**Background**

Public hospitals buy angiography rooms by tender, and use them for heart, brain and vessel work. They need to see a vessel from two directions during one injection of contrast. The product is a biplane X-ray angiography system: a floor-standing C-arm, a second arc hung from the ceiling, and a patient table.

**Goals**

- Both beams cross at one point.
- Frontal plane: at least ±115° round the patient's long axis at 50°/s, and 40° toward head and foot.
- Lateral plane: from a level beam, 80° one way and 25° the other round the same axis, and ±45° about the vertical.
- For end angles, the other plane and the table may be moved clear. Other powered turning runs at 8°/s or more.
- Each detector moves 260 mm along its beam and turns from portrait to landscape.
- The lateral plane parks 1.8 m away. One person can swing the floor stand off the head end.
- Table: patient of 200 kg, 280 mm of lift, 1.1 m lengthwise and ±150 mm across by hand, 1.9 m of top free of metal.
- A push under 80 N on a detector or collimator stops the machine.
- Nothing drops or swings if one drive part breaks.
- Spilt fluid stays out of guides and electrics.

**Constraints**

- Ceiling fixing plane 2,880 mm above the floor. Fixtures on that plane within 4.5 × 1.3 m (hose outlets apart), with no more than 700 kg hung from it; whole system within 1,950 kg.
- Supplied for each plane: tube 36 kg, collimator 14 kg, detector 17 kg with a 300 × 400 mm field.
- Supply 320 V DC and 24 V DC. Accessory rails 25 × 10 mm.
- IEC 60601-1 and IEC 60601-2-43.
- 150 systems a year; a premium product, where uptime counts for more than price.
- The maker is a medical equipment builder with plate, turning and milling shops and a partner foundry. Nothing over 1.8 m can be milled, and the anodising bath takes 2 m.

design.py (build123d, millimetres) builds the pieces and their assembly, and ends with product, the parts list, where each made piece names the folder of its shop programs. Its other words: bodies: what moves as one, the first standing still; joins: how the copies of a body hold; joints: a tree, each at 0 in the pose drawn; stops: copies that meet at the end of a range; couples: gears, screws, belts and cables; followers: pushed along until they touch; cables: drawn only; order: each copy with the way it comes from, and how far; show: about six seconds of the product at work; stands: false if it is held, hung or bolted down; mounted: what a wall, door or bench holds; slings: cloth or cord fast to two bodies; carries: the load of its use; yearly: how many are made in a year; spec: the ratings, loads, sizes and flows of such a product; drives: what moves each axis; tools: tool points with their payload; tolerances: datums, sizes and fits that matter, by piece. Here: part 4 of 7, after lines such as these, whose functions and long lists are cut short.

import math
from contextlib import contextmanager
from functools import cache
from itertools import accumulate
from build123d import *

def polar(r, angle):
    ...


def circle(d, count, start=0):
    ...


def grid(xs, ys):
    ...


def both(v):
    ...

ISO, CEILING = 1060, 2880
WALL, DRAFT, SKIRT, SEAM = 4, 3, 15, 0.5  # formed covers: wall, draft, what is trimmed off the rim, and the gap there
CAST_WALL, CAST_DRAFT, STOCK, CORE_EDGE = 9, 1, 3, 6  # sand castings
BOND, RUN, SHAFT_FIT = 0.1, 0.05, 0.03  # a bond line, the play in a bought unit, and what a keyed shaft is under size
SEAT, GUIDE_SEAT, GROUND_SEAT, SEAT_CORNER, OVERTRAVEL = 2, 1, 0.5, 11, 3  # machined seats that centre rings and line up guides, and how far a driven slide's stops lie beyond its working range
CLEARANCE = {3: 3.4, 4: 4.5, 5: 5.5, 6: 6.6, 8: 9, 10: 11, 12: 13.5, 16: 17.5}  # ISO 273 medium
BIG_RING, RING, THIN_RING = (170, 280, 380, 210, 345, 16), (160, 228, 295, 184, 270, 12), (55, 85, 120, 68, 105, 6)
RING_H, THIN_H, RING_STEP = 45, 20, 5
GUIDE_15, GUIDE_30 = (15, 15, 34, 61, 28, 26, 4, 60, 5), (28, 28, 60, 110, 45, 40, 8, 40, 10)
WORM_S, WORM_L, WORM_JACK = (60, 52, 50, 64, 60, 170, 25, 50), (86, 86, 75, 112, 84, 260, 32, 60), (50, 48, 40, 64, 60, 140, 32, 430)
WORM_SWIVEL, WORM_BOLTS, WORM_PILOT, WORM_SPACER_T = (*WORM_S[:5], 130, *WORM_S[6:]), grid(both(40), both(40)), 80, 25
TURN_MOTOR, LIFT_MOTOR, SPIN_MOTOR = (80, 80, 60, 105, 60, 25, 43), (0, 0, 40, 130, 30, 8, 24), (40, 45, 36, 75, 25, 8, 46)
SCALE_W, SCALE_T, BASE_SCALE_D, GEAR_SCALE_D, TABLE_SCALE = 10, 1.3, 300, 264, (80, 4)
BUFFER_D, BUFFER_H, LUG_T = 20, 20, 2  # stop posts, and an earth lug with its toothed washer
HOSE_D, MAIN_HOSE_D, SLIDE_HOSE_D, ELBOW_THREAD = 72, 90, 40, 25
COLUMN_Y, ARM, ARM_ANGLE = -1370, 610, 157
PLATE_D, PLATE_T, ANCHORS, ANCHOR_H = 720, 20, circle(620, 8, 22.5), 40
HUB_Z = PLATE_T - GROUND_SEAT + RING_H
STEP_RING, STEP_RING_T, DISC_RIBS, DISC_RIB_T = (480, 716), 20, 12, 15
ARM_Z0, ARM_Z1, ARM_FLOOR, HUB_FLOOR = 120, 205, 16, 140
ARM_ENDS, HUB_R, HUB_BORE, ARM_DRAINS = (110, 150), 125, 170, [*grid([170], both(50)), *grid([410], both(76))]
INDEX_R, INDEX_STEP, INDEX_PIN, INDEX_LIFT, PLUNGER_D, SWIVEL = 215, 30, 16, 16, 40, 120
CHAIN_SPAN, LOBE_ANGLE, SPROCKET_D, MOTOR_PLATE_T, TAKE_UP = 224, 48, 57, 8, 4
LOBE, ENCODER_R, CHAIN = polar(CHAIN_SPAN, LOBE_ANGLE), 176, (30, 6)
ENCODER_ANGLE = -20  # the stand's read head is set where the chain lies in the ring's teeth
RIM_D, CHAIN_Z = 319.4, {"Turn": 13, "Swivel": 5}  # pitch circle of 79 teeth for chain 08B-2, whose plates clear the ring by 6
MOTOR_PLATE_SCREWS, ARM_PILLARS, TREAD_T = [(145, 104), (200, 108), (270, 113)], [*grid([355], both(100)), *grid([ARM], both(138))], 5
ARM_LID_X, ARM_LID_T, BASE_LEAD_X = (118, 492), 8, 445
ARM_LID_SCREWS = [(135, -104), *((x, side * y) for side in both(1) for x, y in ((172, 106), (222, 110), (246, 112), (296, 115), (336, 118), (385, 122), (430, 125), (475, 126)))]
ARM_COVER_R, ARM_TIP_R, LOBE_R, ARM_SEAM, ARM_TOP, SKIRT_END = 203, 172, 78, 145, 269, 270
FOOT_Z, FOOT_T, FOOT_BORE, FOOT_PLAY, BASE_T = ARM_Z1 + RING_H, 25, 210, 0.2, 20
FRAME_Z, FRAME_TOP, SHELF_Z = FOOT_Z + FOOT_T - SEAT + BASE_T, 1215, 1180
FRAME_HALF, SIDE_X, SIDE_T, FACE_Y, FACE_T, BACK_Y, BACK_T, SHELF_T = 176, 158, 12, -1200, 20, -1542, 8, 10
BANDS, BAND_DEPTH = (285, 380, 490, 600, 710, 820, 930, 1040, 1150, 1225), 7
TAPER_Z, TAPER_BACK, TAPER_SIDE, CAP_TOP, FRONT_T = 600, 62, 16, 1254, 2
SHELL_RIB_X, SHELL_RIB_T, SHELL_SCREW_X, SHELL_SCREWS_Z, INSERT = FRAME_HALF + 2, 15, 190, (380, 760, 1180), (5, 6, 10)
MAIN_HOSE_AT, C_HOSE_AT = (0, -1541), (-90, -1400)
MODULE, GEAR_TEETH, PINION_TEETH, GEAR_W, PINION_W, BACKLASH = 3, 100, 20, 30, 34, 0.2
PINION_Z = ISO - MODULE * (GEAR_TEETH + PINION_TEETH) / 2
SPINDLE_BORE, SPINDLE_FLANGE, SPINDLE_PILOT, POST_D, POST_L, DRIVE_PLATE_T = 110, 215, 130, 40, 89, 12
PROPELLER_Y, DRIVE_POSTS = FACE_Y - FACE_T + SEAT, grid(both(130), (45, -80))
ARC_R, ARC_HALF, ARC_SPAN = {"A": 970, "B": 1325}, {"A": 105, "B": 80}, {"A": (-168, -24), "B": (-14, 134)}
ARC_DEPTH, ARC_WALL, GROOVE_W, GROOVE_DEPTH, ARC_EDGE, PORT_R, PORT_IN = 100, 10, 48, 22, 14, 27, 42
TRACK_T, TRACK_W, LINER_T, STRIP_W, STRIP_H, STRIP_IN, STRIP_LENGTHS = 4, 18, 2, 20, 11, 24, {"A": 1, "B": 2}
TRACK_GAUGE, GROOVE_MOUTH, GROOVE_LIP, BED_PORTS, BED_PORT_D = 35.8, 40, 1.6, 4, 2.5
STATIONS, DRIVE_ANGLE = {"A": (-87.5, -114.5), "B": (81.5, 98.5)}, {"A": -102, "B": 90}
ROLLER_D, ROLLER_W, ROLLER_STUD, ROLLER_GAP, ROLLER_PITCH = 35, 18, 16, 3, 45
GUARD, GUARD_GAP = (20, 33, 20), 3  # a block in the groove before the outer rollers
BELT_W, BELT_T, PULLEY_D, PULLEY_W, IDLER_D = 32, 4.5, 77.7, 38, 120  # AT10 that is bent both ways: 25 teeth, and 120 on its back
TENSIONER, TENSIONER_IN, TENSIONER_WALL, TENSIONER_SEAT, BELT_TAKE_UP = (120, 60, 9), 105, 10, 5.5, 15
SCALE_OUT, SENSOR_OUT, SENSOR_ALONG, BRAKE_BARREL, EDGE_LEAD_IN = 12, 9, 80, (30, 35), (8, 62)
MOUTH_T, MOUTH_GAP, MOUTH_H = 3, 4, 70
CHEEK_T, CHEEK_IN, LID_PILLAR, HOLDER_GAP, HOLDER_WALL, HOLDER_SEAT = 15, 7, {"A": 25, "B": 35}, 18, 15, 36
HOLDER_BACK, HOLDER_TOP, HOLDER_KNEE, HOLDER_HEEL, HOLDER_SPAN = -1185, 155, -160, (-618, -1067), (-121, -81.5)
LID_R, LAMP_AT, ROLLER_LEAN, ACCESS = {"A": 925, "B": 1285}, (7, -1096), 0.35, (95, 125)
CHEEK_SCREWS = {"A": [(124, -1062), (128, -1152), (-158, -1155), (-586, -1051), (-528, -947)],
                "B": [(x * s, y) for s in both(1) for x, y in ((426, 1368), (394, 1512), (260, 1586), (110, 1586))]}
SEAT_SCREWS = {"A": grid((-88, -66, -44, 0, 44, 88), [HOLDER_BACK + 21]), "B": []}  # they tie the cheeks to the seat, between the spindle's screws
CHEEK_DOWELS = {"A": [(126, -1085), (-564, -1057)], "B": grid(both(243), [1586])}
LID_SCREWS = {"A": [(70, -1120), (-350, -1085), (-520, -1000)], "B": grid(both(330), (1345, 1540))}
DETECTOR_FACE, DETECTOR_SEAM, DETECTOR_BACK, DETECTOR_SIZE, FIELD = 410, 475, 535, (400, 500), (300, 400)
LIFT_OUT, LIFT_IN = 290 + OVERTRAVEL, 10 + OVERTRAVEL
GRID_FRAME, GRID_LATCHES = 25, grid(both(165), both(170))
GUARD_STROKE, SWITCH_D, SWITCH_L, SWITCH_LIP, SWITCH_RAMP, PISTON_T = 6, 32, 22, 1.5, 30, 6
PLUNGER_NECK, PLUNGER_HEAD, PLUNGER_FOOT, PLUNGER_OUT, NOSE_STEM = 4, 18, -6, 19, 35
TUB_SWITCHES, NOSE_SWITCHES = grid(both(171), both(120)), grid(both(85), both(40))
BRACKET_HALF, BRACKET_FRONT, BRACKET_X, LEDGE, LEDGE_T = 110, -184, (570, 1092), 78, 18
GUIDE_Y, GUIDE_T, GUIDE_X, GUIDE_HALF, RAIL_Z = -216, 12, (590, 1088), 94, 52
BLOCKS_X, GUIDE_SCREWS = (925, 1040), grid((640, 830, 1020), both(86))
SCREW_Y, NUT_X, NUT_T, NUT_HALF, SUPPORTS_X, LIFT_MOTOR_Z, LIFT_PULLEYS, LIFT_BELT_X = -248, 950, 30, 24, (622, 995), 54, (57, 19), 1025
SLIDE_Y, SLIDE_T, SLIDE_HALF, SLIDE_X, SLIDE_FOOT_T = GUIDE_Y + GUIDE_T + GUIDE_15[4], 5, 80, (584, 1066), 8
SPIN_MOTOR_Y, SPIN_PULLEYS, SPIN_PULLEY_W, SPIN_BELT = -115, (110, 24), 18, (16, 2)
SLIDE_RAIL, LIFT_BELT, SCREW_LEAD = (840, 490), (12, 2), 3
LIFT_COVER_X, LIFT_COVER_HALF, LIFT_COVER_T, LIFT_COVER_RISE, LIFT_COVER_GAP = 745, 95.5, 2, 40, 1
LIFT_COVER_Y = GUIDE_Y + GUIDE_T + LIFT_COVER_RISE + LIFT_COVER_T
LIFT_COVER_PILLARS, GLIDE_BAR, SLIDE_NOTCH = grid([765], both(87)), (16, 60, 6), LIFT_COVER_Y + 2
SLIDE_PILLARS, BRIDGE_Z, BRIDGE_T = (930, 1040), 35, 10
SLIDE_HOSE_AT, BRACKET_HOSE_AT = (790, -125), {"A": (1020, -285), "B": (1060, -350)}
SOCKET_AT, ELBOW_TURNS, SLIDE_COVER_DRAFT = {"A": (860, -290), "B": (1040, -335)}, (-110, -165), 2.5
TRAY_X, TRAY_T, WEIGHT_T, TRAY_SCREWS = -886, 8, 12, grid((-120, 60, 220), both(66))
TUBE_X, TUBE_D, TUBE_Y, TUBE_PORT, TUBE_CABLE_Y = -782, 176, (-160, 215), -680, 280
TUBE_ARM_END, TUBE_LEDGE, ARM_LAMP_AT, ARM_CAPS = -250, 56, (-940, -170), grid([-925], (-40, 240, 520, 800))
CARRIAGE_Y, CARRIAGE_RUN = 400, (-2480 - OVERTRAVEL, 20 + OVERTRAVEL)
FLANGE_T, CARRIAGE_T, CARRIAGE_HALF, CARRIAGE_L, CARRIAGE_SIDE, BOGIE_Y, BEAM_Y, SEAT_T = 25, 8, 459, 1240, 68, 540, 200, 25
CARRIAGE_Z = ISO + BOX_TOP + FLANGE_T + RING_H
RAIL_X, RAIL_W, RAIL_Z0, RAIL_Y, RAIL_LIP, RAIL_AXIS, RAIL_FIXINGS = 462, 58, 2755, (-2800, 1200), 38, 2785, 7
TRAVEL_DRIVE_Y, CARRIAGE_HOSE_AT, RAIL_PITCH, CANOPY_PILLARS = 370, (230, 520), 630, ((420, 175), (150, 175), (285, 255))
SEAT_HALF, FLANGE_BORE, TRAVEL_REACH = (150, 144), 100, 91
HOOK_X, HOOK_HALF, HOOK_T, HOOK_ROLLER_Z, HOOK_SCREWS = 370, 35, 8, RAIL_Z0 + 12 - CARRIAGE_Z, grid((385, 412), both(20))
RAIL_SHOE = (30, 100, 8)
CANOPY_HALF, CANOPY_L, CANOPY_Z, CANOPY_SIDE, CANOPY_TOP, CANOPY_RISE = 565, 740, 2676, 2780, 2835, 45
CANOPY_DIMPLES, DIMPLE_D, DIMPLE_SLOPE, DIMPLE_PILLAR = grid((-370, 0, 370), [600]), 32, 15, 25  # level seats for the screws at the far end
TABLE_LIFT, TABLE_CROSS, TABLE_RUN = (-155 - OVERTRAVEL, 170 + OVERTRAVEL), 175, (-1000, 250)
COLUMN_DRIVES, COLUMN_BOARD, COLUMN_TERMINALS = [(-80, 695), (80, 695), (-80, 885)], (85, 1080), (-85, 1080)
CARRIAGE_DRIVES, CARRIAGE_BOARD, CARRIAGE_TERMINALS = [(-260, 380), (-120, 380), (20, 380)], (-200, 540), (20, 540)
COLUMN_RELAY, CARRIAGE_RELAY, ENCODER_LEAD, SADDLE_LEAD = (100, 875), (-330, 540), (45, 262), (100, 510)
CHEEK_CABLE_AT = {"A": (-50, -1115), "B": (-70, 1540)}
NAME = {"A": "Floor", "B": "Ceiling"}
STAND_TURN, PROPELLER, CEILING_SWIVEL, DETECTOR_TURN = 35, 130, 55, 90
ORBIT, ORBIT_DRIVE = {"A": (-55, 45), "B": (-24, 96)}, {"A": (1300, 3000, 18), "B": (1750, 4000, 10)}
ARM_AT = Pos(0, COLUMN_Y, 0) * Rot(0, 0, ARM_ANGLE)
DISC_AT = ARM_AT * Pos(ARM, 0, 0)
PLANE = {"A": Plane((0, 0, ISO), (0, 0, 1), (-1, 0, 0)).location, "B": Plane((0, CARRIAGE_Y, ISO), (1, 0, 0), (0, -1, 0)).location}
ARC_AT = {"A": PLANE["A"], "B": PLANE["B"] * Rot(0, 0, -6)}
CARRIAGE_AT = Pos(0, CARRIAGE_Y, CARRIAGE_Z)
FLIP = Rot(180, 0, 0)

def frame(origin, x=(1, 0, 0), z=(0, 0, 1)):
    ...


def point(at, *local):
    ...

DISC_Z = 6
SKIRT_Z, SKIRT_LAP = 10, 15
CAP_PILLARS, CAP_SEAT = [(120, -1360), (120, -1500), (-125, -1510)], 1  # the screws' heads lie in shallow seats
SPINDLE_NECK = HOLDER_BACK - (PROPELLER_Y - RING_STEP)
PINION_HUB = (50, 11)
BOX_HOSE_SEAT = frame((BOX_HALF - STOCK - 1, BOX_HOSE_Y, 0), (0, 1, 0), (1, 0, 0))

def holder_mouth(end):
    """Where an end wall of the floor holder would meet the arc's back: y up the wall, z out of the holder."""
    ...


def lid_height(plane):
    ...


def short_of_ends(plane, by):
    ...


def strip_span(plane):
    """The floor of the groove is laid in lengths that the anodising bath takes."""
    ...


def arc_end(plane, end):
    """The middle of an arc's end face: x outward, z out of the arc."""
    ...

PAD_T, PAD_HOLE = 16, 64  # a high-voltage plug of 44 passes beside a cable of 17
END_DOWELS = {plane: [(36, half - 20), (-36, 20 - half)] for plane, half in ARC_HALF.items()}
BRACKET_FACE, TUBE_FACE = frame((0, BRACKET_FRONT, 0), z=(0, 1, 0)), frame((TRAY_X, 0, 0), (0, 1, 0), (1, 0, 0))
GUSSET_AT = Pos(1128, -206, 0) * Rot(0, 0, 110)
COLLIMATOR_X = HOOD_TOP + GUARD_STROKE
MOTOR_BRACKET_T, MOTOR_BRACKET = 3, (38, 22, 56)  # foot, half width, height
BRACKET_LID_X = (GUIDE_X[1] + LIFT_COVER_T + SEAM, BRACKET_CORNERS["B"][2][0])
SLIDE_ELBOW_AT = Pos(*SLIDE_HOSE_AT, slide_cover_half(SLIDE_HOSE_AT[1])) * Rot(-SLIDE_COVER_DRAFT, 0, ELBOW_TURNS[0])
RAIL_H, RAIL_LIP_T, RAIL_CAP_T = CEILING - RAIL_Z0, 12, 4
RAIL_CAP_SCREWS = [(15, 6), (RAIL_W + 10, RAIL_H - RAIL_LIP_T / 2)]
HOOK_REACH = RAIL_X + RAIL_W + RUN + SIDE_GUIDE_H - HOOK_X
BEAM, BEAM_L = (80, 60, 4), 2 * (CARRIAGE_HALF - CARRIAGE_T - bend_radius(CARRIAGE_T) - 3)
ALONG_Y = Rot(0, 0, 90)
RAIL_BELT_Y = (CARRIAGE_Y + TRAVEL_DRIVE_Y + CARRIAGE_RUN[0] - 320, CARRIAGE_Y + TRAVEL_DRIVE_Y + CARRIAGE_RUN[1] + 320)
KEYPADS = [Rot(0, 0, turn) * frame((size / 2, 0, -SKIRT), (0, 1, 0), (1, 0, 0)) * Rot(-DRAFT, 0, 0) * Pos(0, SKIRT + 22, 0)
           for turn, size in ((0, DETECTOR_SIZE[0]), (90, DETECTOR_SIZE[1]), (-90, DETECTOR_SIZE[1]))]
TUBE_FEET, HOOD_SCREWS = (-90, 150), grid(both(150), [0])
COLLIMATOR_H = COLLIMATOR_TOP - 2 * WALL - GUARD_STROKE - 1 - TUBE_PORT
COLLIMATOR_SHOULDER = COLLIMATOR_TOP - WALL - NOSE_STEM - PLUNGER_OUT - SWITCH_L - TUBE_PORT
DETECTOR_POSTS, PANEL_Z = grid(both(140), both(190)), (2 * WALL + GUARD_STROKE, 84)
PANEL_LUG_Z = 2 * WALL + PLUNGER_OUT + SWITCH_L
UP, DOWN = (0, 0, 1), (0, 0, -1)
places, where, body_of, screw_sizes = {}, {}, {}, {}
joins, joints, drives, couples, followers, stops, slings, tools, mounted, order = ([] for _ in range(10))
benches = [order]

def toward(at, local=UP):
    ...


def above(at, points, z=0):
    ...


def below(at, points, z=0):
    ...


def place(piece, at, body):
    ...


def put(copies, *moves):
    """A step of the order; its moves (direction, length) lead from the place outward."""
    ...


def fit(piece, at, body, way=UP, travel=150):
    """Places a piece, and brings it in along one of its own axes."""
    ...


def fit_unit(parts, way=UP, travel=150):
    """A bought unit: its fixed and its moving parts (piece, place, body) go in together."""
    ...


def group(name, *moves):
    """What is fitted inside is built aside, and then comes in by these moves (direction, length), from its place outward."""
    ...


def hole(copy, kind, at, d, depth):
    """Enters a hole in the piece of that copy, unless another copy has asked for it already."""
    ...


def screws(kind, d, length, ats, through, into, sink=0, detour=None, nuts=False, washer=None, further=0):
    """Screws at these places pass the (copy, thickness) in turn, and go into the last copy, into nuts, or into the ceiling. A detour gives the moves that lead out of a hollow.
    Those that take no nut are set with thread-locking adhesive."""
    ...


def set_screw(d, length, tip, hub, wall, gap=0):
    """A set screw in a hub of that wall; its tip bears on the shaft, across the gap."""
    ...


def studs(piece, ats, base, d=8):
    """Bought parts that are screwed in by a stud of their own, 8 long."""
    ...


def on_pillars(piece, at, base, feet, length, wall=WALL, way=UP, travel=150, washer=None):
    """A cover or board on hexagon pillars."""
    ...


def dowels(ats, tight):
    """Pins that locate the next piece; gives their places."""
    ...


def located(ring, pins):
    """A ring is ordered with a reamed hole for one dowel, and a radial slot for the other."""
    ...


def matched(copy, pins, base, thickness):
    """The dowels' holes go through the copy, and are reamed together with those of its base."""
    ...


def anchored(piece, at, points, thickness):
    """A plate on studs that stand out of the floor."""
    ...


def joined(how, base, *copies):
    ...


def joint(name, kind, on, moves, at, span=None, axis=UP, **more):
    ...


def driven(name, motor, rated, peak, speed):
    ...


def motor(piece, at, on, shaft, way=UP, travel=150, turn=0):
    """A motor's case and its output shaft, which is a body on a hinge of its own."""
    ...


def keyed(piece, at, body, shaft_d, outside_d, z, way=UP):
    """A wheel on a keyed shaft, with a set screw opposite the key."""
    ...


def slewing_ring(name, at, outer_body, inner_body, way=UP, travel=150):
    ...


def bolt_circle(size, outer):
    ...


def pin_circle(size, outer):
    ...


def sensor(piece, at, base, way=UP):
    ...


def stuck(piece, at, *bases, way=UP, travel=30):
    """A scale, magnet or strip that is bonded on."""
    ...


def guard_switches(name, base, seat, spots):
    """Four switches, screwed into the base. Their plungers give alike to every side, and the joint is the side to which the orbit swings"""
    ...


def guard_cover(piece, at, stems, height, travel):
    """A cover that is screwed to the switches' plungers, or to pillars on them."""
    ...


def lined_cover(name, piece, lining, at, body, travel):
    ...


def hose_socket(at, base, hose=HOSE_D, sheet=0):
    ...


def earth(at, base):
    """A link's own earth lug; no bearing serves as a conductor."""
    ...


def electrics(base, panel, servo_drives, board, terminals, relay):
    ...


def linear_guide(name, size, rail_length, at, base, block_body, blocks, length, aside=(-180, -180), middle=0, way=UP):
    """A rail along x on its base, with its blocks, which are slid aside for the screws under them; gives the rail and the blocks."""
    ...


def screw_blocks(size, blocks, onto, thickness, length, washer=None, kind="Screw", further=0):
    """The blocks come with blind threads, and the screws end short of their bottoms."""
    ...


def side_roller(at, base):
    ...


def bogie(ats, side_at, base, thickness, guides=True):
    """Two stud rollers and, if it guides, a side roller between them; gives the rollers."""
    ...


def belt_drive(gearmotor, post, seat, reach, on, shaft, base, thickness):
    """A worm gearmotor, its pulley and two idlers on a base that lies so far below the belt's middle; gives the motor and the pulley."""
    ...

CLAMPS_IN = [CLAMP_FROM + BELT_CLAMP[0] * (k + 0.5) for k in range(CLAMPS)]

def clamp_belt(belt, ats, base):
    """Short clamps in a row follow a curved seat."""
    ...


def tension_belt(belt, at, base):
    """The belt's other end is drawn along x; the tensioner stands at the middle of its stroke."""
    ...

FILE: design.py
# ---------------------------------------------------------------- the floor stand, from the floor up
def build_base():
    floor = anchored("Floor plate", DISC_AT, ANCHORS, PLATE_T)
    stuck("Floor trim", DISC_AT, floor, travel=60)
    step = fit("Step ring", DISC_AT * Pos(0, 0, PLATE_T), "floor", UP, 60)
    screws("Sunk screw", 6, 30, above(where[step], circle(sum(STEP_RING) / 2, 4), STEP_RING_T), [(step, STEP_RING_T)], floor)
    for at in above(DISC_AT, [polar(INDEX_R, 180 + a) for a in range(-SWIVEL, SWIVEL + 1, INDEX_STEP)], PLATE_T):
        hole(floor, "reamed", at, INDEX_PIN, PLATE_T + 1)
    pins = dowels(above(DISC_AT, pin_circle(BIG_RING, True), HUB_Z - RING_H), floor)
    outer, inner = slewing_ring("Base ring", DISC_AT * Pos(0, 0, HUB_Z - RING_H), "floor", "swivel arm")
    located(outer, pins)
    stuck("Base scale", where[outer] * Pos(0, 0, RING_H - RING_STEP), outer)
    screws("Screw", 12, 55, above(where[outer], bolt_circle(BIG_RING, True), RING_H - RING_STEP), [(outer, RING_H - RING_STEP)], floor)
    touch = 2 * math.degrees(math.asin((PLUNGER_D + BUFFER_D) / 4 / INDEX_R))
    buffers = studs("Buffer", above(DISC_AT, [polar(INDEX_R, 180 + a) for a in both(SWIVEL + touch)], PLATE_T), floor)
    with group("swivel arm", (UP, 200)):
        arm = fit("Swivel arm", ARM_AT, "swivel arm")
        located(inner, dowels(below(DISC_AT, pin_circle(BIG_RING, False), HUB_Z), arm))
        sensor("Base encoder", DISC_AT * Pos(-BASE_SCALE_D / 2, 0, ARM_Z0) * ALONG_Y * FLIP, arm)
    hole(arm, "clearance", ARM_AT * Pos(BASE_LEAD_X, 0, ARM_Z0) * FLIP, 10, ARM_FLOOR + 1)
    lid = fit("Arm lid", ARM_AT * Pos(0, 0, ARM_Z1 - ARM_LID_T), "swivel arm", UP, 30)
    screws("Sunk screw", 8, 25, above(ARM_AT, ARM_LID_SCREWS, ARM_Z1), [(lid, ARM_LID_T)], arm)
    for at in below(ARM_AT, ARM_DRAINS, ARM_Z0):
        hole(arm, "drain", at, CLEARANCE[6], ARM_FLOOR + 1)
    screws("Screw", 12, 100, above(DISC_AT, bolt_circle(BIG_RING, False), HUB_FLOOR), [(arm, HUB_FLOOR - HUB_Z)], inner)
    index = DISC_AT * Pos(-INDEX_R, 0, 0)
    plunger, pin = fit_unit([("Index plunger", index, "swivel arm"), ("Index pin", index, "index pin")], UP, 260)
    screws("Screw", 6, 30, above(index, [(0, y) for y in both(29)], ARM_Z1 + 8), [(plunger, 8), (lid, ARM_LID_T)], arm)
    joint("base swivel", "hinge", "floor", "swivel arm", DISC_AT * Pos(0, 0, HUB_Z - RING_H / 2), both(SWIVEL), after={"ceiling swivel": -20, "index": INDEX_LIFT}, holds_by=[pin, floor])
    joint("index", "slide", "swivel arm", "index pin", index * Pos(0, 0, ARM_Z0), (0, INDEX_LIFT))
    drives.append({"joint": "index", "by": [plunger, pin], "rated": 60, "peak": 90, "speed": 100, "brake": False})
    stops.extend({"joint": "base swivel", "at": a, "between": [plunger, buffer]} for a, buffer in zip(both(SWIVEL), buffers))
    for name, side in (("Left", 1), ("Right", -1)):
        spots = [polar(HUB_R + 13, side * a) for a in (45, 135)]
        with group(name.lower() + " disc cover", (toward(ARM_AT, (0, side, 0)), 420)):
            half = fit(name + " disc cover", DISC_AT * Pos(0, 0, DISC_Z), "swivel arm")
            nuts = [fit("Bonded nut", at, "swivel arm", UP, 20) for at in below(DISC_AT, spots, ARM_Z0 - WALL)]
            rays = [where[half] * Rot(0, 0, side * 180 * (k + 0.5) / DISC_RIBS) * Plane.XZ.offset(-DISC_RIB_T / 2).location for k in range(DISC_RIBS)]
            joined("glue", half, *nuts, *(fit("Disc rib", at, "swivel arm", (0, -1, 0), 120) for at in rays))
        screws("Screw", 8, 100, above(DISC_AT, spots, ARM_Z1), [(arm, ARM_Z1 - ARM_Z0), (half, WALL)], nuts)

    top = ARM_AT * Pos(0, 0, ARM_Z1)
    pins = dowels(above(top, pin_circle(RING, False)), arm)
    outer, inner = slewing_ring("Turn ring", top, "column", "swivel arm")
    located(inner, pins)
    screws("Screw", 10, 60, above(top, bolt_circle(RING, False), RING_H - RING_STEP), [(inner, RING_H - RING_STEP)], arm)
    span = top * Rot(0, 0, LOBE_ANGLE)
    with group("stand turn drive", (toward(span, (1, 0, 0)), 15), (UP, 220)):
        carrier = fit("Motor plate", top, "swivel arm")
        at = span * Pos(CHAIN_SPAN, 0, 0)
        gearmotor = motor("Turn gearmotor", at, "swivel arm", "stand turn shaft", DOWN)
        screws("Button screw", 6, 16, above(at, circle(70, 4, 45), MOTOR_PLATE_T), [(carrier, MOTOR_PLATE_T)], gearmotor[0])
        pulley = keyed("Turn sprocket", at * Pos(0, 0, CHAIN_Z["Turn"]), "stand turn shaft", TURN_MOTOR[5], SPROCKET_D, CHAIN[0] / 2)
    screws("Screw", 10, 35, above(top, MOTOR_PLATE_SCREWS, MOTOR_PLATE_T), [(None, MOTOR_PLATE_T), (lid, ARM_LID_T)], arm)
    belt = fit("Turn chain", span * Pos(0, 0, CHAIN_Z["Turn"]), "swivel arm", UP, 60)
    sensor("Ring encoder", top * Rot(0, 0, ENCODER_ANGLE) * Pos(ENCODER_R, 0, 0) * ALONG_Y, lid, (0, -1, 0))
    joint("stand turn", "hinge", "swivel arm", "column", top * Pos(0, 0, RING_H / 2), both(STAND_TURN))
    couples.append({"follows": "stand turn shaft", "drive": "stand turn", "between": [pulley, outer], "belt": belt})
    driven("stand turn", gearmotor, 400, 900, 10)

    earth(top * Pos(300, -40, 0) * Rot(0, 0, 180), lid)
    pillars = studs("Pillar M5x55", above(top, ARM_PILLARS[:2]), lid, 5) + studs("Pillar M5x55", above(top, ARM_PILLARS[2:]), arm, 5)
    tread = fit("Tread plate", ARM_AT * Pos(0, 0, ARM_TOP - WALL - TREAD_T), "swivel arm", UP, 30)
    for name, side in (("Left", 1), ("Right", -1)):
        with group(name.lower() + " arm cover", (toward(ARM_AT, (0, side, 0)), 300)):
            half = fit(name + " arm cover", ARM_AT * Pos(0, 0, ARM_SEAM), "swivel arm")
            joined("glue", half, fit(name + " arm skirt", ARM_AT * Pos(0, 0, SKIRT_Z), "swivel arm", DOWN, 60))
        own = [k for k, (_, y) in enumerate(ARM_PILLARS) if y * side > 0]
        screws("Button screw", 5, 16, above(ARM_AT, [ARM_PILLARS[k] for k in own], ARM_TOP), [(half, WALL), (tread, TREAD_T)], [pillars[k] for k in own])
    return outer


def build_column(turn_ring):
    centre, rear, S = Pos(0, COLUMN_Y, 0), Plane.XZ.location, PLANE["A"]
    with group("column foot", (UP, 150)):
        foot = fit("Column foot", centre * Pos(0, 0, FOOT_Z), "column")
        located(turn_ring, dowels(below(ARM_AT, pin_circle(RING, True), FOOT_Z), foot))
        stuck("Rim scale", where[foot] * Pos(0, 0, 1), foot)
    with group("column frame", (UP, 150)):
        base = fit("Column base", centre * Pos(0, 0, FRAME_Z - BASE_T), "column")
        face = fit("Column face", Pos(0, FACE_Y, 0) * rear, "column", (0, 1, 0))
        sides = [fit("Column side", Plane.YZ.offset(x).location, "column", (0, 1, 0), 1000) for x in (-SIDE_X - SIDE_T, SIDE_X)]
        joined("weld", base, face, *sides)
        joined("weld", face, *sides)
    screws("Screw", 10, 65, above(centre * Rot(0, 0, ARM_ANGLE - 180), bolt_circle(RING, True), FRAME_Z), [(base, BASE_T - SEAT), (foot, FOOT_T)], turn_ring)
    front = frame((0, FACE_Y + FRONT_T, 0), z=(0, -1, 0))
    sheet = fit("Column front", front, "column", DOWN)
    screws("Button screw", 5, 12, below(front, grid(both(150), (340, 760, 1180))), [(sheet, FRONT_T)], face)

    axis = frame((0, PROPELLER_Y, ISO), z=(0, -1, 0))
    outer, inner = slewing_ring("Propeller ring", axis, "column", "floor holder", UP, 400)
    screws("Screw", 10, 45, above(axis, bolt_circle(RING, True), RING_H - RING_STEP), [(outer, RING_H - RING_STEP)], face, 11)
    spindle = fit("Spindle", frame((0, HOLDER_BACK, ISO), z=(0, -1, 0)), "floor holder", DOWN)
    wheel = frame((0, PROPELLER_Y - RING_H - GEAR_W, ISO), DOWN, (0, 1, 0))
    gear = fit("Propeller gear", wheel, "floor holder", DOWN, 400)
    holder = fit("Floor holder", S, "floor holder", (0, 1, 0))
    screws("Screw", 10, 130, below(wheel, bolt_circle(RING, False)), [(gear, GEAR_W), (inner, RING_H - RING_STEP), (spindle, SPINDLE_NECK)], holder)
    stuck("Gear scale", wheel * FLIP, gear)

    seat_y = PROPELLER_Y - POST_L + SEAT
    seat = frame((0, seat_y, PINION_Z), z=(0, -1, 0))
    put([place("Long post", at, "column") for at in below(seat, DRIVE_POSTS, SEAT)], ((0, -1, 0), 400))
    with group("propeller drive", ((0, -1, 0), 400)):
        carrier = fit("Drive plate", seat, "column")
        at = frame((0, seat_y - DRIVE_PLATE_T - WORM_L[3], PINION_Z), DOWN, (0, 1, 0))
        phase = 180 + 180 / PINION_TEETH
        gearmotor = motor("Propeller gearmotor", at, "column", "propeller shaft", DOWN, turn=phase)
        screws("Screw", 8, 25, above(at, grid(both(52), both(52)), WORM_L[3] + DRIVE_PLATE_T), [(carrier, DRIVE_PLATE_T)], gearmotor[0])
        pinion = keyed("Propeller pinion", at * Pos(0, 0, WORM_L[3] + DRIVE_PLATE_T + PINION_HUB[1] - 1) * Rot(0, 0, phase), "propeller shaft", WORM_L[6], PINION_HUB[0], -PINION_HUB[1] / 2)
        sensor("Gear encoder", seat * Pos(0, ISO - PINION_Z - GEAR_SCALE_D / 2 + 2, 0) * FLIP, carrier)
    screws("Screw", 12, 110, above(seat, DRIVE_POSTS, DRIVE_PLATE_T), [(carrier, DRIVE_PLATE_T - SEAT), (None, POST_L)], face)
    joint("propeller", "hinge", "column", "floor holder", axis * Pos(0, 0, RING_H / 2), both(PROPELLER), DOWN, after={"carriage travel": CARRIAGE_RUN[0]})
    couples.append({"follows": "propeller shaft", "drive": "propeller", "ratio": -GEAR_TEETH / PINION_TEETH, "between": [pinion, gear]})
    driven("propeller", gearmotor, 970, 1800, 60)

    edges = both(SIDE_X + SIDE_T / 2)
    back = fit("Column back", Pos(0, BACK_Y, 0) * rear, "column")
    shelf = fit("Column shelf", Pos(0, 0, SHELF_Z), "column")
    for x, side in zip(edges, sides):
        screws("Screw", 6, 20, above(where[back], grid([x], (660, 900, 1140)), BACK_T), [(back, BACK_T)], side)
        screws("Screw", 6, 25, above(where[shelf], grid([x], (-1360, -1520)), SHELF_T), [(shelf, SHELF_T)], side)
    panel, deck = where[back] * Pos(0, 0, BACK_T), where[shelf] * Pos(0, 0, SHELF_T)
    electrics(back, panel, COLUMN_DRIVES, COLUMN_BOARD, COLUMN_TERMINALS, COLUMN_RELAY)
    earth(panel * Pos(-127, 1155, 0) * Rot(0, 0, -90), back)
    hose_socket(deck * Pos(*MAIN_HOSE_AT, 0), shelf, MAIN_HOSE_D)
    hose_socket(deck * Pos(*C_HOSE_AT, 0), shelf)
    inserts = []

    def shell():
        with group("column shell", ((0, -1, 0), 450)):
            cover = fit("Column shell", Pos(), "column")
            for side in both(1):
                rib = stuck("Shell rib", frame((0, FACE_Y - SHELL_RIB_T / 2, 0), (side, 0, 0), (0, -side, 0)) * Pos(0, 0, -SHELL_RIB_T / 2), cover, way=(0, 0, -side))
                for at in below(front, grid([side * SHELL_SCREW_X], SHELL_SCREWS_Z), FRONT_T):
                    hole(rib, "clearance", at, INSERT[1], SHELL_RIB_T + 1)
                    inserts.append(fit("Insert", at, "column", UP, 20))
                    joined("press", rib, inserts[-1])
        return cover
    on_pillars(shell, None, back, above(panel, grid([0], (680, 900, 1100))), 60)
    screws("Button screw", 5, 12, [where[insert] * Pos(0, 0, FRONT_T) for insert in inserts], [(sheet, FRONT_T)], inserts)
    on_pillars("Column cap", Pos(0, 0, BANDS[-1]), shelf, above(deck, CAP_PILLARS), 60, WALL - CAP_SEAT)
    return holder


# ---------------------------------------------------------------- holder, arc and heads, alike on both planes
def along_arc(plane, angle, outward=0, z=0, frames=PLANE):
    """A place on the arc's circle, in the holder's frame or the arc's: x along it, y outward."""
    return frames[plane] * Rot(0, 0, angle - 90) * Pos(0, ARC_R[plane] + outward, z)


def edge_lead(plane, side):
    """Where a safety edge's lead goes in through the arc's back, at the detector's end."""
    angle = short_of_ends(plane, EDGE_LEAD_IN[0])[plane == "A"]
    return along_arc(plane, angle, ARC_DEPTH / 2, side * (ARC_HALF[plane] - EDGE_LEAD_IN[1]), ARC_AT) * Rot(-90, 0, 0)


def build_orbit(plane, holder):
    S, A, name, half = PLANE[plane], ARC_AT[plane], NAME[plane], ARC_HALF[plane]
    on, moves, shaft, reach = body_of[holder], name.lower() + " arc", name.lower() + " orbit shaft", ARC_HALF[plane] + ROLLER_GAP
    facing, belt_seat = {-1: Pos(), 1: FLIP}, along_arc(plane, DRIVE_ANGLE[plane], ARC_DEPTH / 2)
    step, aside, middle = math.degrees(ROLLER_PITCH / ARC_R[plane]), math.degrees(SENSOR_ALONG / ARC_R[plane]), sum(ARC_SPAN[plane]) / 2

    def running_gear(cheek, side):
        matched(cheek, pins[side], holder, CHEEK_T)
        for station in STATIONS[plane]:
            away = 1 if station > DRIVE_ANGLE[plane] else -1
            ats = [along_arc(plane, station + k * step, k * away * ROLLER_LEAN, side * reach) * facing[side] for k in both(1)]
            bogie(ats, along_arc(plane, station, 0, side * reach) * facing[side], cheek, CHEEK_T)
            out = math.degrees((ROLLER_PITCH + (ROLLER_D + GUARD[0]) / 2 + GUARD_GAP) / ARC_R[plane])
            at = along_arc(plane, station + away * out, 0, side * reach) * facing[side]
            screws("Screw", 6, 25, below(at, grid([0], both(9)), -CHEEK_T), [(cheek, CHEEK_T)], fit("Groove guard", at, on, UP, 30))
        at = along_arc(plane, DRIVE_ANGLE[plane], 0, side * reach) * facing[side]
        hole(cheek, "clearance", at, BRAKE_BARREL[0] + 1, CHEEK_T + 1)
        screws("Screw", 6, 25, below(at, grid(both(32), [0]), -CHEEK_T), [(cheek, CHEEK_T)], fit("Track brake", at, on, UP, 50))

    pins = {side: dowels(ats(S, CHEEK_DOWELS[plane], side * reach), holder) for side, ats in ((1, above), (-1, below))}
    with group(name + " drive cheek", (toward(S, DOWN), 250)):
        drive_cheek = fit(name + " drive cheek", S * Pos(0, 0, -reach - CHEEK_T), on)
        running_gear(drive_cheek, -1)
        gearmotor, pulley = belt_drive("Belt gearmotor", "Long post" if plane == "A" else "Short post", belt_seat, reach, on, shaft, drive_cheek, CHEEK_T)
    screws("Screw", 10, 35, below(S, CHEEK_SCREWS[plane] + SEAT_SCREWS[plane], -reach - CHEEK_T), [(drive_cheek, CHEEK_T)], holder)

    with group(name + " arc", (toward(S), GROOVE_DEPTH), (toward(along_arc(plane, DRIVE_ANGLE[plane]), (0, -1, 0)), 250)):
        arc = fit(name + " arc", A, moves)
        for side in both(1):
            floor, liners = half - GROOVE_DEPTH, []
            for k in range(STRIP_LENGTHS[plane]):
                at = A * Rot(0, 0, k * strip_span(plane)[1]) * Pos(0, 0, side * (floor + BOND + LINER_T / 2) - LINER_T / 2)
                liners.append(stuck(name + " groove strip", at, arc, way=(0, 0, side), travel=40))
            at = A * Pos(0, 0, side * (half - GROOVE_LIP - BOND - TRACK_W / 2))
            for which, out in (("outer", 1), ("inner", -1)):
                strip, bed = (place(f"{name} {which} {part}", at, moves) for part in ("track", "bed"))
                put([strip], (toward(A, (*polar(-out, middle), 0)), 9), (toward(A, (0, 0, side)), 40))
                benches[-1].append({"put": [bed], "in_place": "poured"})
                joined("glue", bed, arc, strip)
                for k in range(BED_PORTS):
                    angle = ARC_SPAN[plane][0] + (k + 0.5) * (ARC_SPAN[plane][1] - ARC_SPAN[plane][0]) / BED_PORTS
                    hole(arc, "clearance", along_arc(plane, angle, out * (GROOVE_W - BED_PORT_D - 0.2) / 2, side * half, ARC_AT) * facing[-side], BED_PORT_D, GROOVE_LIP + 1)
            studs("Buffer", [along_arc(plane, a, 0, side * floor, ARC_AT) * facing[-side] for a in short_of_ends(plane, 16)], arc)
            joined("glue", arc, fit(name + " edge strip", A * Pos(0, 0, side * (half - STRIP_IN)), moves, (*polar(1, middle), 0), 100))
            hole(arc, "clearance", edge_lead(plane, side), 5, ARC_WALL + 1)
        lined = floor + BOND + LINER_T
        stuck(name + " arc scale", A * Pos(0, 0, lined), *liners, travel=40)
        for end, liner in zip(ORBIT[plane], (liners[-1], liners[0])):
            at = along_arc(plane, DRIVE_ANGLE[plane] + aside - end, -SCALE_OUT, lined) * Pos(math.copysign(SCALE_W, end), 0, 0)
            stuck("Limit magnet", at, liner, travel=40)
        belt = fit(name + " arc belt", A, moves, (*polar(1, middle), 0), 100)
        back = ARC_R[plane] / (ARC_R[plane] + ARC_DEPTH / 2)
        on_back = lambda run, end: along_arc(plane, short_of_ends(plane, run * back)[end], ARC_DEPTH / 2, 0, ARC_AT) * Rot(-90, 0, 180 * end)
        clamp_belt(belt, [on_back(run, plane == "A") for run in CLAMPS_IN], arc)
        tension_belt(belt, on_back(TENSIONER_IN, plane == "B"), arc)

    with group(name + " cheek", (toward(S), 100)):
        cheek = fit(name + " cheek", S * Pos(0, 0, reach), on)
        running_gear(cheek, 1)
        earth(S * Pos(*CHEEK_CABLE_AT[plane], reach) * Pos(-50, 0, 0) * FLIP, cheek)
        for piece, side in (("Arc encoder", -1), ("Limit switch", 1)):
            at = along_arc(plane, DRIVE_ANGLE[plane] + side * aside, -side * SENSOR_OUT, reach) * FLIP
            hole(cheek, "clearance", where[sensor(piece, at, cheek)], 10, CHEEK_T + 1)
    screws("Screw", 10, 35, above(S, CHEEK_SCREWS[plane] + SEAT_SCREWS[plane], reach + CHEEK_T), [(cheek, CHEEK_T)], holder)
    for side, base, ats in ((1, cheek, above), (-1, drive_cheek, below)):
        hole(base, "clearance", ats(S, [CHEEK_CABLE_AT[plane]], side * (reach + CHEEK_T))[0], 24, CHEEK_T + 1)
        piece = "Ceiling holder lid" if plane == "B" else "Left holder lid" if side > 0 else "Right holder lid"
        lid = on_pillars(piece, S * Pos(0, 0, side * reach) * Rot(0, 90 - 90 * side, 0), base, ats(S, LID_SCREWS[plane], side * (reach + CHEEK_T)), LID_PILLAR[plane])
        if plane == "A":
            at, = ats(S, [LAMP_AT], side * (reach + lid_height(plane)))
            hole(lid, "clearance", at, 8, WALL + 1)
            joined("snap", lid, fit("Lamp", at, on, UP, 20))

    for at in [S * holder_mouth(end) for end in (0, 1)] * (plane == "A"):
        screws("Button screw", 5, 12, above(at, grid([0], (35, 58)), MOUTH_T), [(fit("Mouth guard", at, on, (0, 1, 0), 30), MOUTH_T)], holder)

    clear = {"table length": TABLE_RUN[1], "carriage travel": CARRIAGE_RUN[0], "table lift": TABLE_LIFT[1] - OVERTRAVEL} if plane == "A" else {"stand turn": STAND_TURN}
    orbit = joint(name.lower() + " orbit", "hinge", on, moves, S, ORBIT[plane], after=clear)
    # The belt is fast at both ends and stands as a rack; the pulley runs in its bight
    couples.append({"follows": shaft, "drive": orbit, "ratio": round((2 * ARC_R[plane] + ARC_DEPTH) / PULLEY_D, 2), "between": [pulley, belt], "unit": True})
    driven(orbit, gearmotor, *ORBIT_DRIVE[plane])
    build_tube_end(plane, arc)
    build_detector_end(plane, arc)

def on_arc_end(piece, plane, end, arc):
    """An end casting on two dowels and four screws."""
    at, half = ARC_AT[plane] * arc_end(plane, end), ARC_HALF[plane]
    pins = dowels(above(at, END_DOWELS[plane]), arc)
    copy = place(piece, ARC_AT[plane], body_of[arc])
    put([copy], (toward(at), 40))
    heads = above(at, grid(both(PORT_R), both(half - PORT_IN)), PAD_T)
    hole(copy, "reamed", pins[1] * FLIP, 8, PAD_T + 1)
    if plane == "B":
        for head in heads:
            hole(copy, "clearance", head * Pos(0, 0, ACCESS[end]), 20, ACCESS[end] - 12)
    across = ARC_AT[plane].inverse()
    by_opening = lambda head: [(toward(ARC_AT[plane], (0, 0, -(across * head).position.Z)), 30), (toward(ARC_AT[plane], (1, 0, 0)), 150)]
    screws("Screw", 10, 40, heads, [(copy, PAD_T)], arc, detour=by_opening if piece == "Tube cradle" else lambda head: [(toward(head), 150)])
    return copy


def build_tube_end(plane, arc):
    S, body = ARC_AT[plane], body_of[arc]
    face = S * TUBE_FACE
    carrier = on_arc_end("Tube cradle" if plane == "A" else "Tube arm", plane, plane == "B", arc)
    if plane == "A":
        joined("glue", arc, fit("Tube fairing", S, body, (1, 0.4, 0)))
        for side in both(1):
            stuck("Cradle edge strip", S * Pos(0, 0, side * (ARC_HALF[plane] - PORT_IN)), carrier, way=(0, 0, side), travel=70)
    else:
        screws("Button screw", 5, 12, above(face, grid((380, 620, 860), both(66)), FRONT_T), [(fit("Tube arm lid", face, body), FRONT_T)], carrier)
        for side in both(1):
            joined("glue", carrier, fit("Arm edge strip", S * Pos(0, 0, side * (ARC_HALF[plane] - STRIP_IN)), body, (0, 0, side), 60))
            at, = (above if side > 0 else below)(S, [ARM_LAMP_AT], side * ARC_HALF[plane])
            hole(carrier, "clearance", at, 8, CAST_WALL + 1)
            joined("snap", carrier, fit("Arm lamp", at, body, UP, 30))
            for at in (above if side > 0 else below)(S, ARM_CAPS, side * ARC_HALF[plane]):
                hole(carrier, "clearance", at, 8, CAST_WALL + 1)
                joined("snap", carrier, fit("Arm cap", at, body, UP, 30))
    with group(NAME[plane] + " tube tray", (toward(face), 100)):
        tray = fit("Tube tray", face, body)
        weight = fit("Trim weight", face * Pos(60, 0, 0) * FLIP, body)
        screws("Screw", 8, 20, above(where[weight], [(x, 0) for x in both(60)], WEIGHT_T), [(weight, WEIGHT_T)], tray)
        earth(face * Pos(245, -95, TRAY_T) * Rot(0, 0, 45), tray)
    screws("Screw", 8, 25, above(face, TRAY_SCREWS, TRAY_T), [(tray, TRAY_T)], carrier)
    tube = fit("X-ray tube", face * Pos(0, 0, TRAY_T), body)
    screws("Screw", 8, 20, above(where[tube], grid(TUBE_FEET, both(102)), 12), [(tube, 12)], tray)
    port = face * Pos(0, 0, TUBE_PORT - TRAY_X)
    hood = lined_cover(NAME[plane] + " tube hood", "Tube hood", "Hood foil", face * Pos(0, 0, 1), body, 230)
    screws("Button screw", 5, 12, above(port, HOOD_SCREWS, WALL), [(hood, WALL)], tube)
    collimator = fit("Collimator", port, body)
    screws("Screw", 6, 20, above(port, grid(both(115), both(45)), 10), [(collimator, 10)], tube)
    plungers = guard_switches(NAME[plane].lower() + " collimator guard", collimator, port * Pos(0, 0, COLLIMATOR_SHOULDER), NOSE_SWITCHES)
    stems = [studs(f"Pillar M4x{NOSE_STEM}", [where[plunger] * Pos(0, 0, PLUNGER_OUT)], plunger, 4)[0] for plunger in plungers]
    screws("Sunk screw", 4, 12, above(port, circle(180, 2, 48), COLLIMATOR_H + WALL), [(fit("Dose chamber", port * Pos(0, 0, COLLIMATOR_H), body), WALL)], collimator)
    guard_cover("Collimator cover", face * Pos(0, 0, COLLIMATOR_X - TRAY_X), stems, NOSE_STEM, 240)


def build_detector_end(plane, arc):
    S, name, body = ARC_AT[plane], NAME[plane].lower(), body_of[arc]
    slide, spindle, shaft, detector, spin_shaft = (f"{name} {part}" for part in ("slide", "lift screw", "lift shaft", "detector", "spin shaft"))
    beam = lambda x, y=0, z=0: S * frame((x, y, z), (0, 1, 0), (1, 0, 0))
    bed = S * frame((0, GUIDE_Y, 0), z=(0, 1, 0))
    bracket = on_arc_end(NAME[plane] + " lift bracket", plane, plane == "A", arc)
    hose_socket((above if plane == "A" else below)(S, [SOCKET_AT[plane]], BRACKET_HALF if plane == "A" else -BRACKET_HALF)[0], bracket)
    studs("Hose elbow", [S * Pos(*BRACKET_HOSE_AT[plane], BRACKET_HALF) * Rot(0, 0, ELBOW_TURNS[1])], bracket, ELBOW_THREAD)
    set_screw(10, 10, beam(BRACKET_X[0] + 14, SCREW_Y) * FLIP, bracket, 12)  # it plugs the hole for the lead screw's key

    with group(name + " lift unit", (toward(bed), 150)):
        guide = fit("Guide plate", bed, body)
        blocks = []
        for y in both(RAIL_Z):
            blocks += linear_guide("Slide", GUIDE_15, SLIDE_RAIL[1], bed * Pos(SLIDE_RAIL[0], y, GUIDE_T), guide, slide, [x - SLIDE_RAIL[0] for x in BLOCKS_X], 20)[1]
        with group(name + " lead screw", (toward(bed, DOWN), 100)):
            screw, nut = fit_unit([("Lead screw", beam(0, SCREW_Y), spindle), ("Lead nut", beam(NUT_X, SCREW_Y), slide)])
            carrier = fit("Nut bracket", where[nut], slide)
            screws("Screw", 4, 20, below(where[nut], [(0, y) for y in both(19)], -10), [(nut, 10)], carrier)
            supports = [fit("Screw support", beam(x, SCREW_Y), body, way, 70) for x, way in zip(SUPPORTS_X, (DOWN, UP))]
            wheel = keyed("Screw pulley", beam(LIFT_BELT_X, SCREW_Y), spindle, 8, LIFT_PULLEYS[0], LIFT_BELT[0] / 2)
        for x, support in zip(SUPPORTS_X, supports):
            screws("Screw", 5, 25, above(bed, [(x + 10, y) for y in both(22)], GUIDE_T), [(guide, GUIDE_T)], support)
        with group(name + " lift motor", (toward(bed, DOWN), 100)):
            at = beam(LIFT_BELT_X - 8, SCREW_Y, LIFT_MOTOR_Z)
            angle = fit("Lift motor bracket", S * frame((LIFT_BELT_X - 8, GUIDE_Y, LIFT_MOTOR_Z), z=(0, -1, 0)), body)
            lift_motor = motor("Lift motor", at, body, shaft, DOWN, turn=90)
            screws("Button screw", 4, 10, above(at, circle(46, 4, 45), MOTOR_BRACKET_T), [(angle, MOTOR_BRACKET_T)], lift_motor[0])
        heads = above(where[angle], [(30, y) for y in both(12)], MOTOR_BRACKET_T)
        for head in heads:  # a size wider, for tightening the belt
            hole(angle, "clearance", head, CLEARANCE[6], MOTOR_BRACKET_T + 1)
        screws("Button screw", 5, 12, heads, [(None, MOTOR_BRACKET_T)], guide)
        belt = fit("Lift belt", beam(LIFT_BELT_X, SCREW_Y) * Rot(0, 0, 90), body, UP, 30)
        pulley = keyed("Lift pulley", at * Pos(0, 0, 8) * Rot(0, 0, 90), shaft, 8, LIFT_PULLEYS[1], LIFT_BELT[0] / 2)
    screws("Screw", 6, 25, above(bed, GUIDE_SCREWS, GUIDE_T), [(guide, GUIDE_T)], bracket)

    web, foot_x = bed * Pos(0, 0, SLIDE_Y - GUIDE_Y), SLIDE_X[0] - SLIDE_FOOT_T
    with group(name + " slide", (toward(bed), 100)):
        sledge = fit("Slide channel", web, slide)
        foot = fit("Slide foot", beam(foot_x), slide, DOWN)
        joined("weld", sledge, foot)
        hole(sledge, "clearance", S * Pos(*SLIDE_HOSE_AT, SLIDE_HALF), 24, SLIDE_T + 1)
        earth(web * Pos(670, -45, SLIDE_T), sledge)
        glide = fit("Glide bar", web * Pos(SLIDE_X[1] - GLIDE_BAR[0] / 2, 0, SLIDE_T), slide, UP, 30)
        screws("Sunk screw", 4, 12, above(where[glide], grid([0], both(18)), GLIDE_BAR[2]), [(glide, GLIDE_BAR[2])], sledge)
        at = beam(SLIDE_X[0], SPIN_MOTOR_Y) * FLIP
        spin_motor = motor("Spin gearmotor", at, slide, spin_shaft, DOWN, 60)
        screws("Screw", 3, 16, above(at, circle(32, 4, 45), SLIDE_FOOT_T), [(foot, SLIDE_FOOT_T)], spin_motor[0])
        spin_pulley = keyed("Spin pulley", at * Pos(0, 0, SLIDE_FOOT_T + THIN_H), spin_shaft, 8, SPIN_PULLEYS[1], SPIN_PULLEY_W / 2)
    screw_blocks(GUIDE_15, blocks, sledge, SLIDE_T, 10, "Washer M4", further=100)
    screws("Button screw", 6, 16, above(web, [(NUT_X + NUT_T / 2, y) for y in both(14)], SLIDE_T), [(sledge, SLIDE_T)], carrier)
    apron = on_pillars("Lift cover", bed * Pos(0, 0, LIFT_COVER_Y - GUIDE_Y) * FLIP, guide, above(bed, LIFT_COVER_PILLARS, GUIDE_T), LIFT_COVER_RISE, LIFT_COVER_T, DOWN, 200)
    screws("Button screw", 4, 12, [beam(GUIDE_X[1] + LIFT_COVER_T, GUIDE_Y + GUIDE_T / 2, z) for z in both(30)], [(apron, LIFT_COVER_T)], guide)
    if plane == "B":
        screws("Button screw", 5, 12, above(bed, grid([sum(BRACKET_LID_X) / 2], both(86)), FRONT_T), [(fit("Bracket lid", bed, body, (1, 0, 0.1), 40), FRONT_T)], bracket)
        joined("glue", fit("Bracket fairing", S * GUSSET_AT, body, (*polar(1, -18), 0), 200), bracket, arc)
    bridge = fit("Slide bridge", web * Pos(0, 0, BRIDGE_Z), slide, UP, 60)
    for side, ats in ((1, above), (-1, below)):
        screws("Button screw", 5, 16, ats(S, grid(SLIDE_PILLARS, [SLIDE_Y + BRIDGE_Z + BRIDGE_T / 2]), side * SLIDE_HALF), [(sledge, SLIDE_T)], bridge)

    face, back = beam(DETECTOR_FACE), DETECTOR_BACK - DETECTOR_FACE
    with group(name + " detector", (toward(face, DOWN), 100)):
        panel = fit("Flat detector", face, detector)
        plungers = guard_switches(name + " detector guard", panel, face * Pos(0, 0, PANEL_LUG_Z) * FLIP, TUB_SWITCHES)
        tub = guard_cover("Detector tub", beam(DETECTOR_SEAM - GUARD_STROKE) * FLIP, plungers, PLUNGER_OUT, 150)
        front = face * Pos(0, 0, WALL) * FLIP
        for latch in above(front, GRID_LATCHES):
            hole(tub, "clearance", latch, 8, WALL + 1)
        joined("snap", tub, fit("Scatter grid", front, body_of[tub], UP, 30))
        lid = lined_cover(name + " detector lid", "Detector lid", "Lid foil", beam(DETECTOR_SEAM), detector, 150)
        screws("Button screw", 5, 12, above(face, DETECTOR_POSTS, back), [(lid, WALL)], panel)
        for at in KEYPADS:
            hole(lid, "clearance", where[stuck("Keypad", where[lid] * at, lid)], 10, WALL + 1)
        hub = beam(foot_x - THIN_H - SPIN_PULLEY_W)
        spin_wheel = fit("Detector pulley", hub, detector)
        spin_belt = fit("Spin belt", hub * Pos(0, 0, 1) * Rot(0, 0, 180), slide, UP, 40)
        outer, inner = slewing_ring("Detector ring", beam(foot_x) * FLIP, slide, detector, DOWN, 60)
        screws("Screw", 5, 45, above(hub, bolt_circle(THIN_RING, False), SPIN_PULLEY_W + THIN_H - RING_STEP), [(inner, THIN_H - RING_STEP), (spin_wheel, SPIN_PULLEY_W)], panel)
    screws("Screw", 5, 20, above(where[foot], bolt_circle(THIN_RING, True), SLIDE_FOOT_T), [(foot, SLIDE_FOOT_T)], outer, detour=lambda head: [(toward(bed), 200)])

    def hood():
        with group(name + " slide cover", (toward(bed), 300)):
            cover = fit("Slide cover", S, slide)
            stuck("Slide foil", S, cover, way=(0, -1, 0), travel=300)
            at = S * SLIDE_ELBOW_AT
            hole(cover, "clearance", at, ELBOW_THREAD, WALL + 1)
            fit("Hose elbow", at, slide, UP, 30)
            fit("Elbow nut", at * Pos(0, 0, -WALL) * FLIP, slide, UP, 30)
        return cover
    on_pillars(hood, None, bridge, above(where[bridge], grid(SLIDE_PILLARS, [0]), BRIDGE_T), 60)

    lift = joint(name + " lift", "slide", body, slide, beam(NUT_X, SLIDE_Y), (-LIFT_OUT, LIFT_IN), **({"after": {"table cross": -TABLE_CROSS}} if plane == "B" else {}))
    joint(spindle, "hinge", body, spindle, beam(SUPPORTS_X[1], SCREW_Y))
    spin = joint(name + " detector turn", "hinge", slide, detector, beam(foot_x - THIN_H / 2), both(DETECTOR_TURN))
    couples.extend([{"follows": spindle, "drive": lift, "ratio": -360 / SCREW_LEAD, "between": [screw, nut], "unit": True},
                    {"follows": shaft, "drive": spindle, "between": [pulley, wheel], "belt": belt},
                    {"follows": spin_shaft, "drive": spin, "between": [spin_pulley, spin_wheel], "belt": spin_belt}])
    stops.extend({"joint": lift, "at": end, "between": [carrier, guide]} for end in (-LIFT_OUT, LIFT_IN))
    driven(lift, lift_motor, 850, 2000, 90)
    driven(spin, spin_motor, 15, 35, 30)
    tools.append({"on": panel, "at": point(face), "payload_kg": 2})


# ---------------------------------------------------------------- the ceiling stand, from the rails down
def build_ceiling():
    C, S, rails, buffers = CARRIAGE_AT, PLANE["B"], {}, []
    for side, piece in ((1, "Drive rail"), (-1, "Plain rail")):
        rails[side] = fit(piece, frame((side * RAIL_X, RAIL_Y[side > 0], RAIL_Z0), (side, 0, 0), (0, -side, 0)), "floor", (0, -1, 0))
        mounted.append(rails[side])
        fixings = [(side * (RAIL_X + RAIL_W + 20), sum(RAIL_Y) / 2 + RAIL_PITCH * (k - RAIL_FIXINGS // 2)) for k in range(RAIL_FIXINGS)]
        for at in below(Pos(), fixings, CEILING - RAIL_LIP_T):
            screws("Screw", 12, 50, [at * Pos(0, 0, RAIL_SHOE[2])], [(fit("Rail shoe", at, "floor", UP, 30), RAIL_SHOE[2]), (rails[side], RAIL_LIP_T)], None)
    seat = frame((RAIL_X, 0, CARRIAGE_Z + CARRIAGE_T + TRAVEL_REACH), (0, 1, 0), UP)
    belt = fit("Rail belt", seat, "floor", (0, 1, 0))
    clamp_belt(belt, [seat * Pos(RAIL_BELT_Y[0] + run, 0, 0) * Rot(-90, 0, 0) for run in CLAMPS_IN], rails[1])

    top, rollers = C * Pos(0, 0, CARRIAGE_T), {}
    with group("carriage", ((0, 1, 0), 1500)):
        pan = fit("Carriage pan", C * Rot(0, 0, 90), "carriage")
        joined("weld", pan, *(fit("Carriage beam", top * frame((0, y, BEAM[1] / 2), (0, 1, 0), (1, 0, 0)), "carriage", (0, 1, 0)) for y in both(BEAM_Y)))
        block = fit("Carriage seat", C * Pos(0, 0, -SEAT), "carriage")
        joined("weld", pan, block)
        for side, y in grid(both(1), both(BOGIE_Y)):
            at = frame((side * CARRIAGE_HALF, CARRIAGE_Y + y, RAIL_AXIS - 0.5 + RUN), (0, 1, 0), (side, 0, 0))
            rollers[side, y > 0] = bogie([at * Pos(x, 0, 0) for x in both(ROLLER_PITCH)], at, pan, CARRIAGE_T, side > 0)[y > 0]
        for y in both(BOGIE_Y):
            with group(f"guide hook at {y}", (DOWN, 60)):
                hook = fit("Guide hook", C * Pos(HOOK_X, y, -HOOK_T), "carriage")
                side_roller(C * frame((HOOK_X + HOOK_REACH, y, HOOK_ROLLER_Z), (0, 1, 0), (-1, 0, 0)), hook)
            screws("Screw", 8, 20, below(C * Pos(0, y, 0), HOOK_SCREWS, -HOOK_T), [(hook, HOOK_T)], pan)
        travel_motor, pulley = belt_drive("Travel gearmotor", "Carriage post", seat * Pos(CARRIAGE_Y + TRAVEL_DRIVE_Y, 0, 0), TRAVEL_REACH, "carriage", "travel shaft", pan, CARRIAGE_T)
        at = top * Pos(CHAIN_SPAN, 0, WORM_S[3]) * FLIP
        swivel_motor = motor("Swivel gearmotor", at, "carriage", "ceiling swivel shaft", DOWN)
        screws("Screw", 8, 20, above(at, WORM_BOLTS, WORM_S[3] + CARRIAGE_T), [(None, CARRIAGE_T)], swivel_motor[0])
        swivel_pulley = keyed("Turn sprocket", C * Pos(CHAIN_SPAN, 0, -10) * FLIP, "ceiling swivel shaft", WORM_S[6], SPROCKET_D, CHAIN[0] / 2)
        electrics(pan, top, CARRIAGE_DRIVES, CARRIAGE_BOARD, CARRIAGE_TERMINALS, CARRIAGE_RELAY)
        earth(top * Pos(120, 500, 0) * Rot(0, 0, 180), pan)
        hose_socket(C * Pos(*CARRIAGE_HOSE_AT, 0) * FLIP, pan, MAIN_HOSE_D)
    tension_belt(belt, seat * Pos(RAIL_BELT_Y[1] - TENSIONER[0] / 2, 0, 0) * Rot(-90, 0, 0), rails[1])
    for side, end in grid(both(1), (0, 1)):
        y = CARRIAGE_Y + CARRIAGE_RUN[end] + (2 * end - 1) * (BOGIE_Y + ROLLER_PITCH + (ROLLER_D + BUFFER_D) / 2)
        buffer, = studs("Buffer", [frame((side * (RAIL_X + 20), y, RAIL_AXIS), (0, 1, 0), (-side, 0, 0))], rails[side])
        if side > 0:
            stops.append({"joint": "carriage travel", "at": CARRIAGE_RUN[end], "between": [rollers[side, bool(end)], buffer]})
    for rail, end in grid(rails.values(), (0, 1)):
        at = where[rail] * Pos(0, 0, RAIL_Y[1] - RAIL_Y[0] if end else -RAIL_CAP_T)
        cap = fit("Rail cap", at, "floor", UP if end else DOWN, 20)
        screws("Button screw", 4, 12, above(at, RAIL_CAP_SCREWS, RAIL_CAP_T) if end else below(at, RAIL_CAP_SCREWS), [(cap, RAIL_CAP_T)], rail)
    joint("carriage travel", "slide", "floor", "carriage", Pos(0, CARRIAGE_Y, RAIL_AXIS), CARRIAGE_RUN, (0, 1, 0))
    couples.append({"follows": "travel shaft", "drive": "carriage travel", "ratio": round(360 / math.pi / PULLEY_D, 3), "between": [pulley, belt], "unit": True})
    driven("carriage travel", travel_motor, 750, 1500, 150)

    with group("ceiling holder", (DOWN, 150)):
        holder = fit("Ceiling holder", S, "ceiling holder")
        low = C * Pos(0, 0, -RING_H)
        flange = fit("Swivel flange", low * Pos(0, 0, -FLANGE_T), "ceiling holder")
        screws("Sunk screw", 10, 45, above(low, circle(150, 8, 22.5)), [(flange, FLANGE_T)], holder)
        stuck("Rim scale", low * Pos(0, 0, -SCALE_W - 1), flange)
        pins = dowels(above(low, pin_circle(RING, True)), flange)
        outer, inner = slewing_ring("Swivel ring", low, "ceiling holder", "carriage")
        located(outer, pins)
        screws("Screw", 10, 50, above(low, bolt_circle(RING, True), RING_H - RING_STEP), [(outer, RING_H - RING_STEP)], flange, 11)
        swivel_belt = fit("Turn chain", low * Pos(0, 0, CHAIN_Z["Swivel"]), "carriage", UP, 60)
        hose_socket(S * BOX_HOSE_SEAT, holder)
    screws("Screw", 10, 45, above(C, bolt_circle(RING, False), SEAT_T - SEAT), [(block, SEAT_T - SEAT)], inner)
    sensor("Ring encoder", C * Pos(0, ENCODER_R, 0) * FLIP, pan, (0, -1, 0))
    joint("ceiling swivel", "hinge", "carriage", "ceiling holder", low * Pos(0, 0, RING_H / 2), both(CEILING_SWIVEL),
          after={"carriage travel": -CARRIAGE_Y, "table length": TABLE_RUN[1], "table lift": TABLE_LIFT[0] + OVERTRAVEL, "ceiling orbit": 6})
    couples.append({"follows": "ceiling swivel shaft", "drive": "ceiling swivel", "between": [swivel_pulley, outer], "belt": swivel_belt})
    driven("ceiling swivel", swivel_motor, 400, 900, 10)
    for piece, side in (("Front canopy", -1), ("Rear canopy", 1)):
        feet = below(C, [(x * k, y * side) for x, y in CANOPY_PILLARS for k in both(1)])
        far = studs(f"Pillar M5x{DIMPLE_PILLAR}", below(C, [(x, y * side) for x, y in CANOPY_DIMPLES]), pan, 5)
        half = on_pillars(piece, frame((0, CARRIAGE_Y, CANOPY_TOP), (-side, 0, 0), DOWN), pan, feet, 60, WALL, (0, 1, 0), 800, "Wide washer")
        screws("Button screw", 5, 12, [where[post] * Pos(0, 0, DIMPLE_PILLAR + WALL) for post in far], [(half, WALL)], far, washer="Wide washer")
    return holder
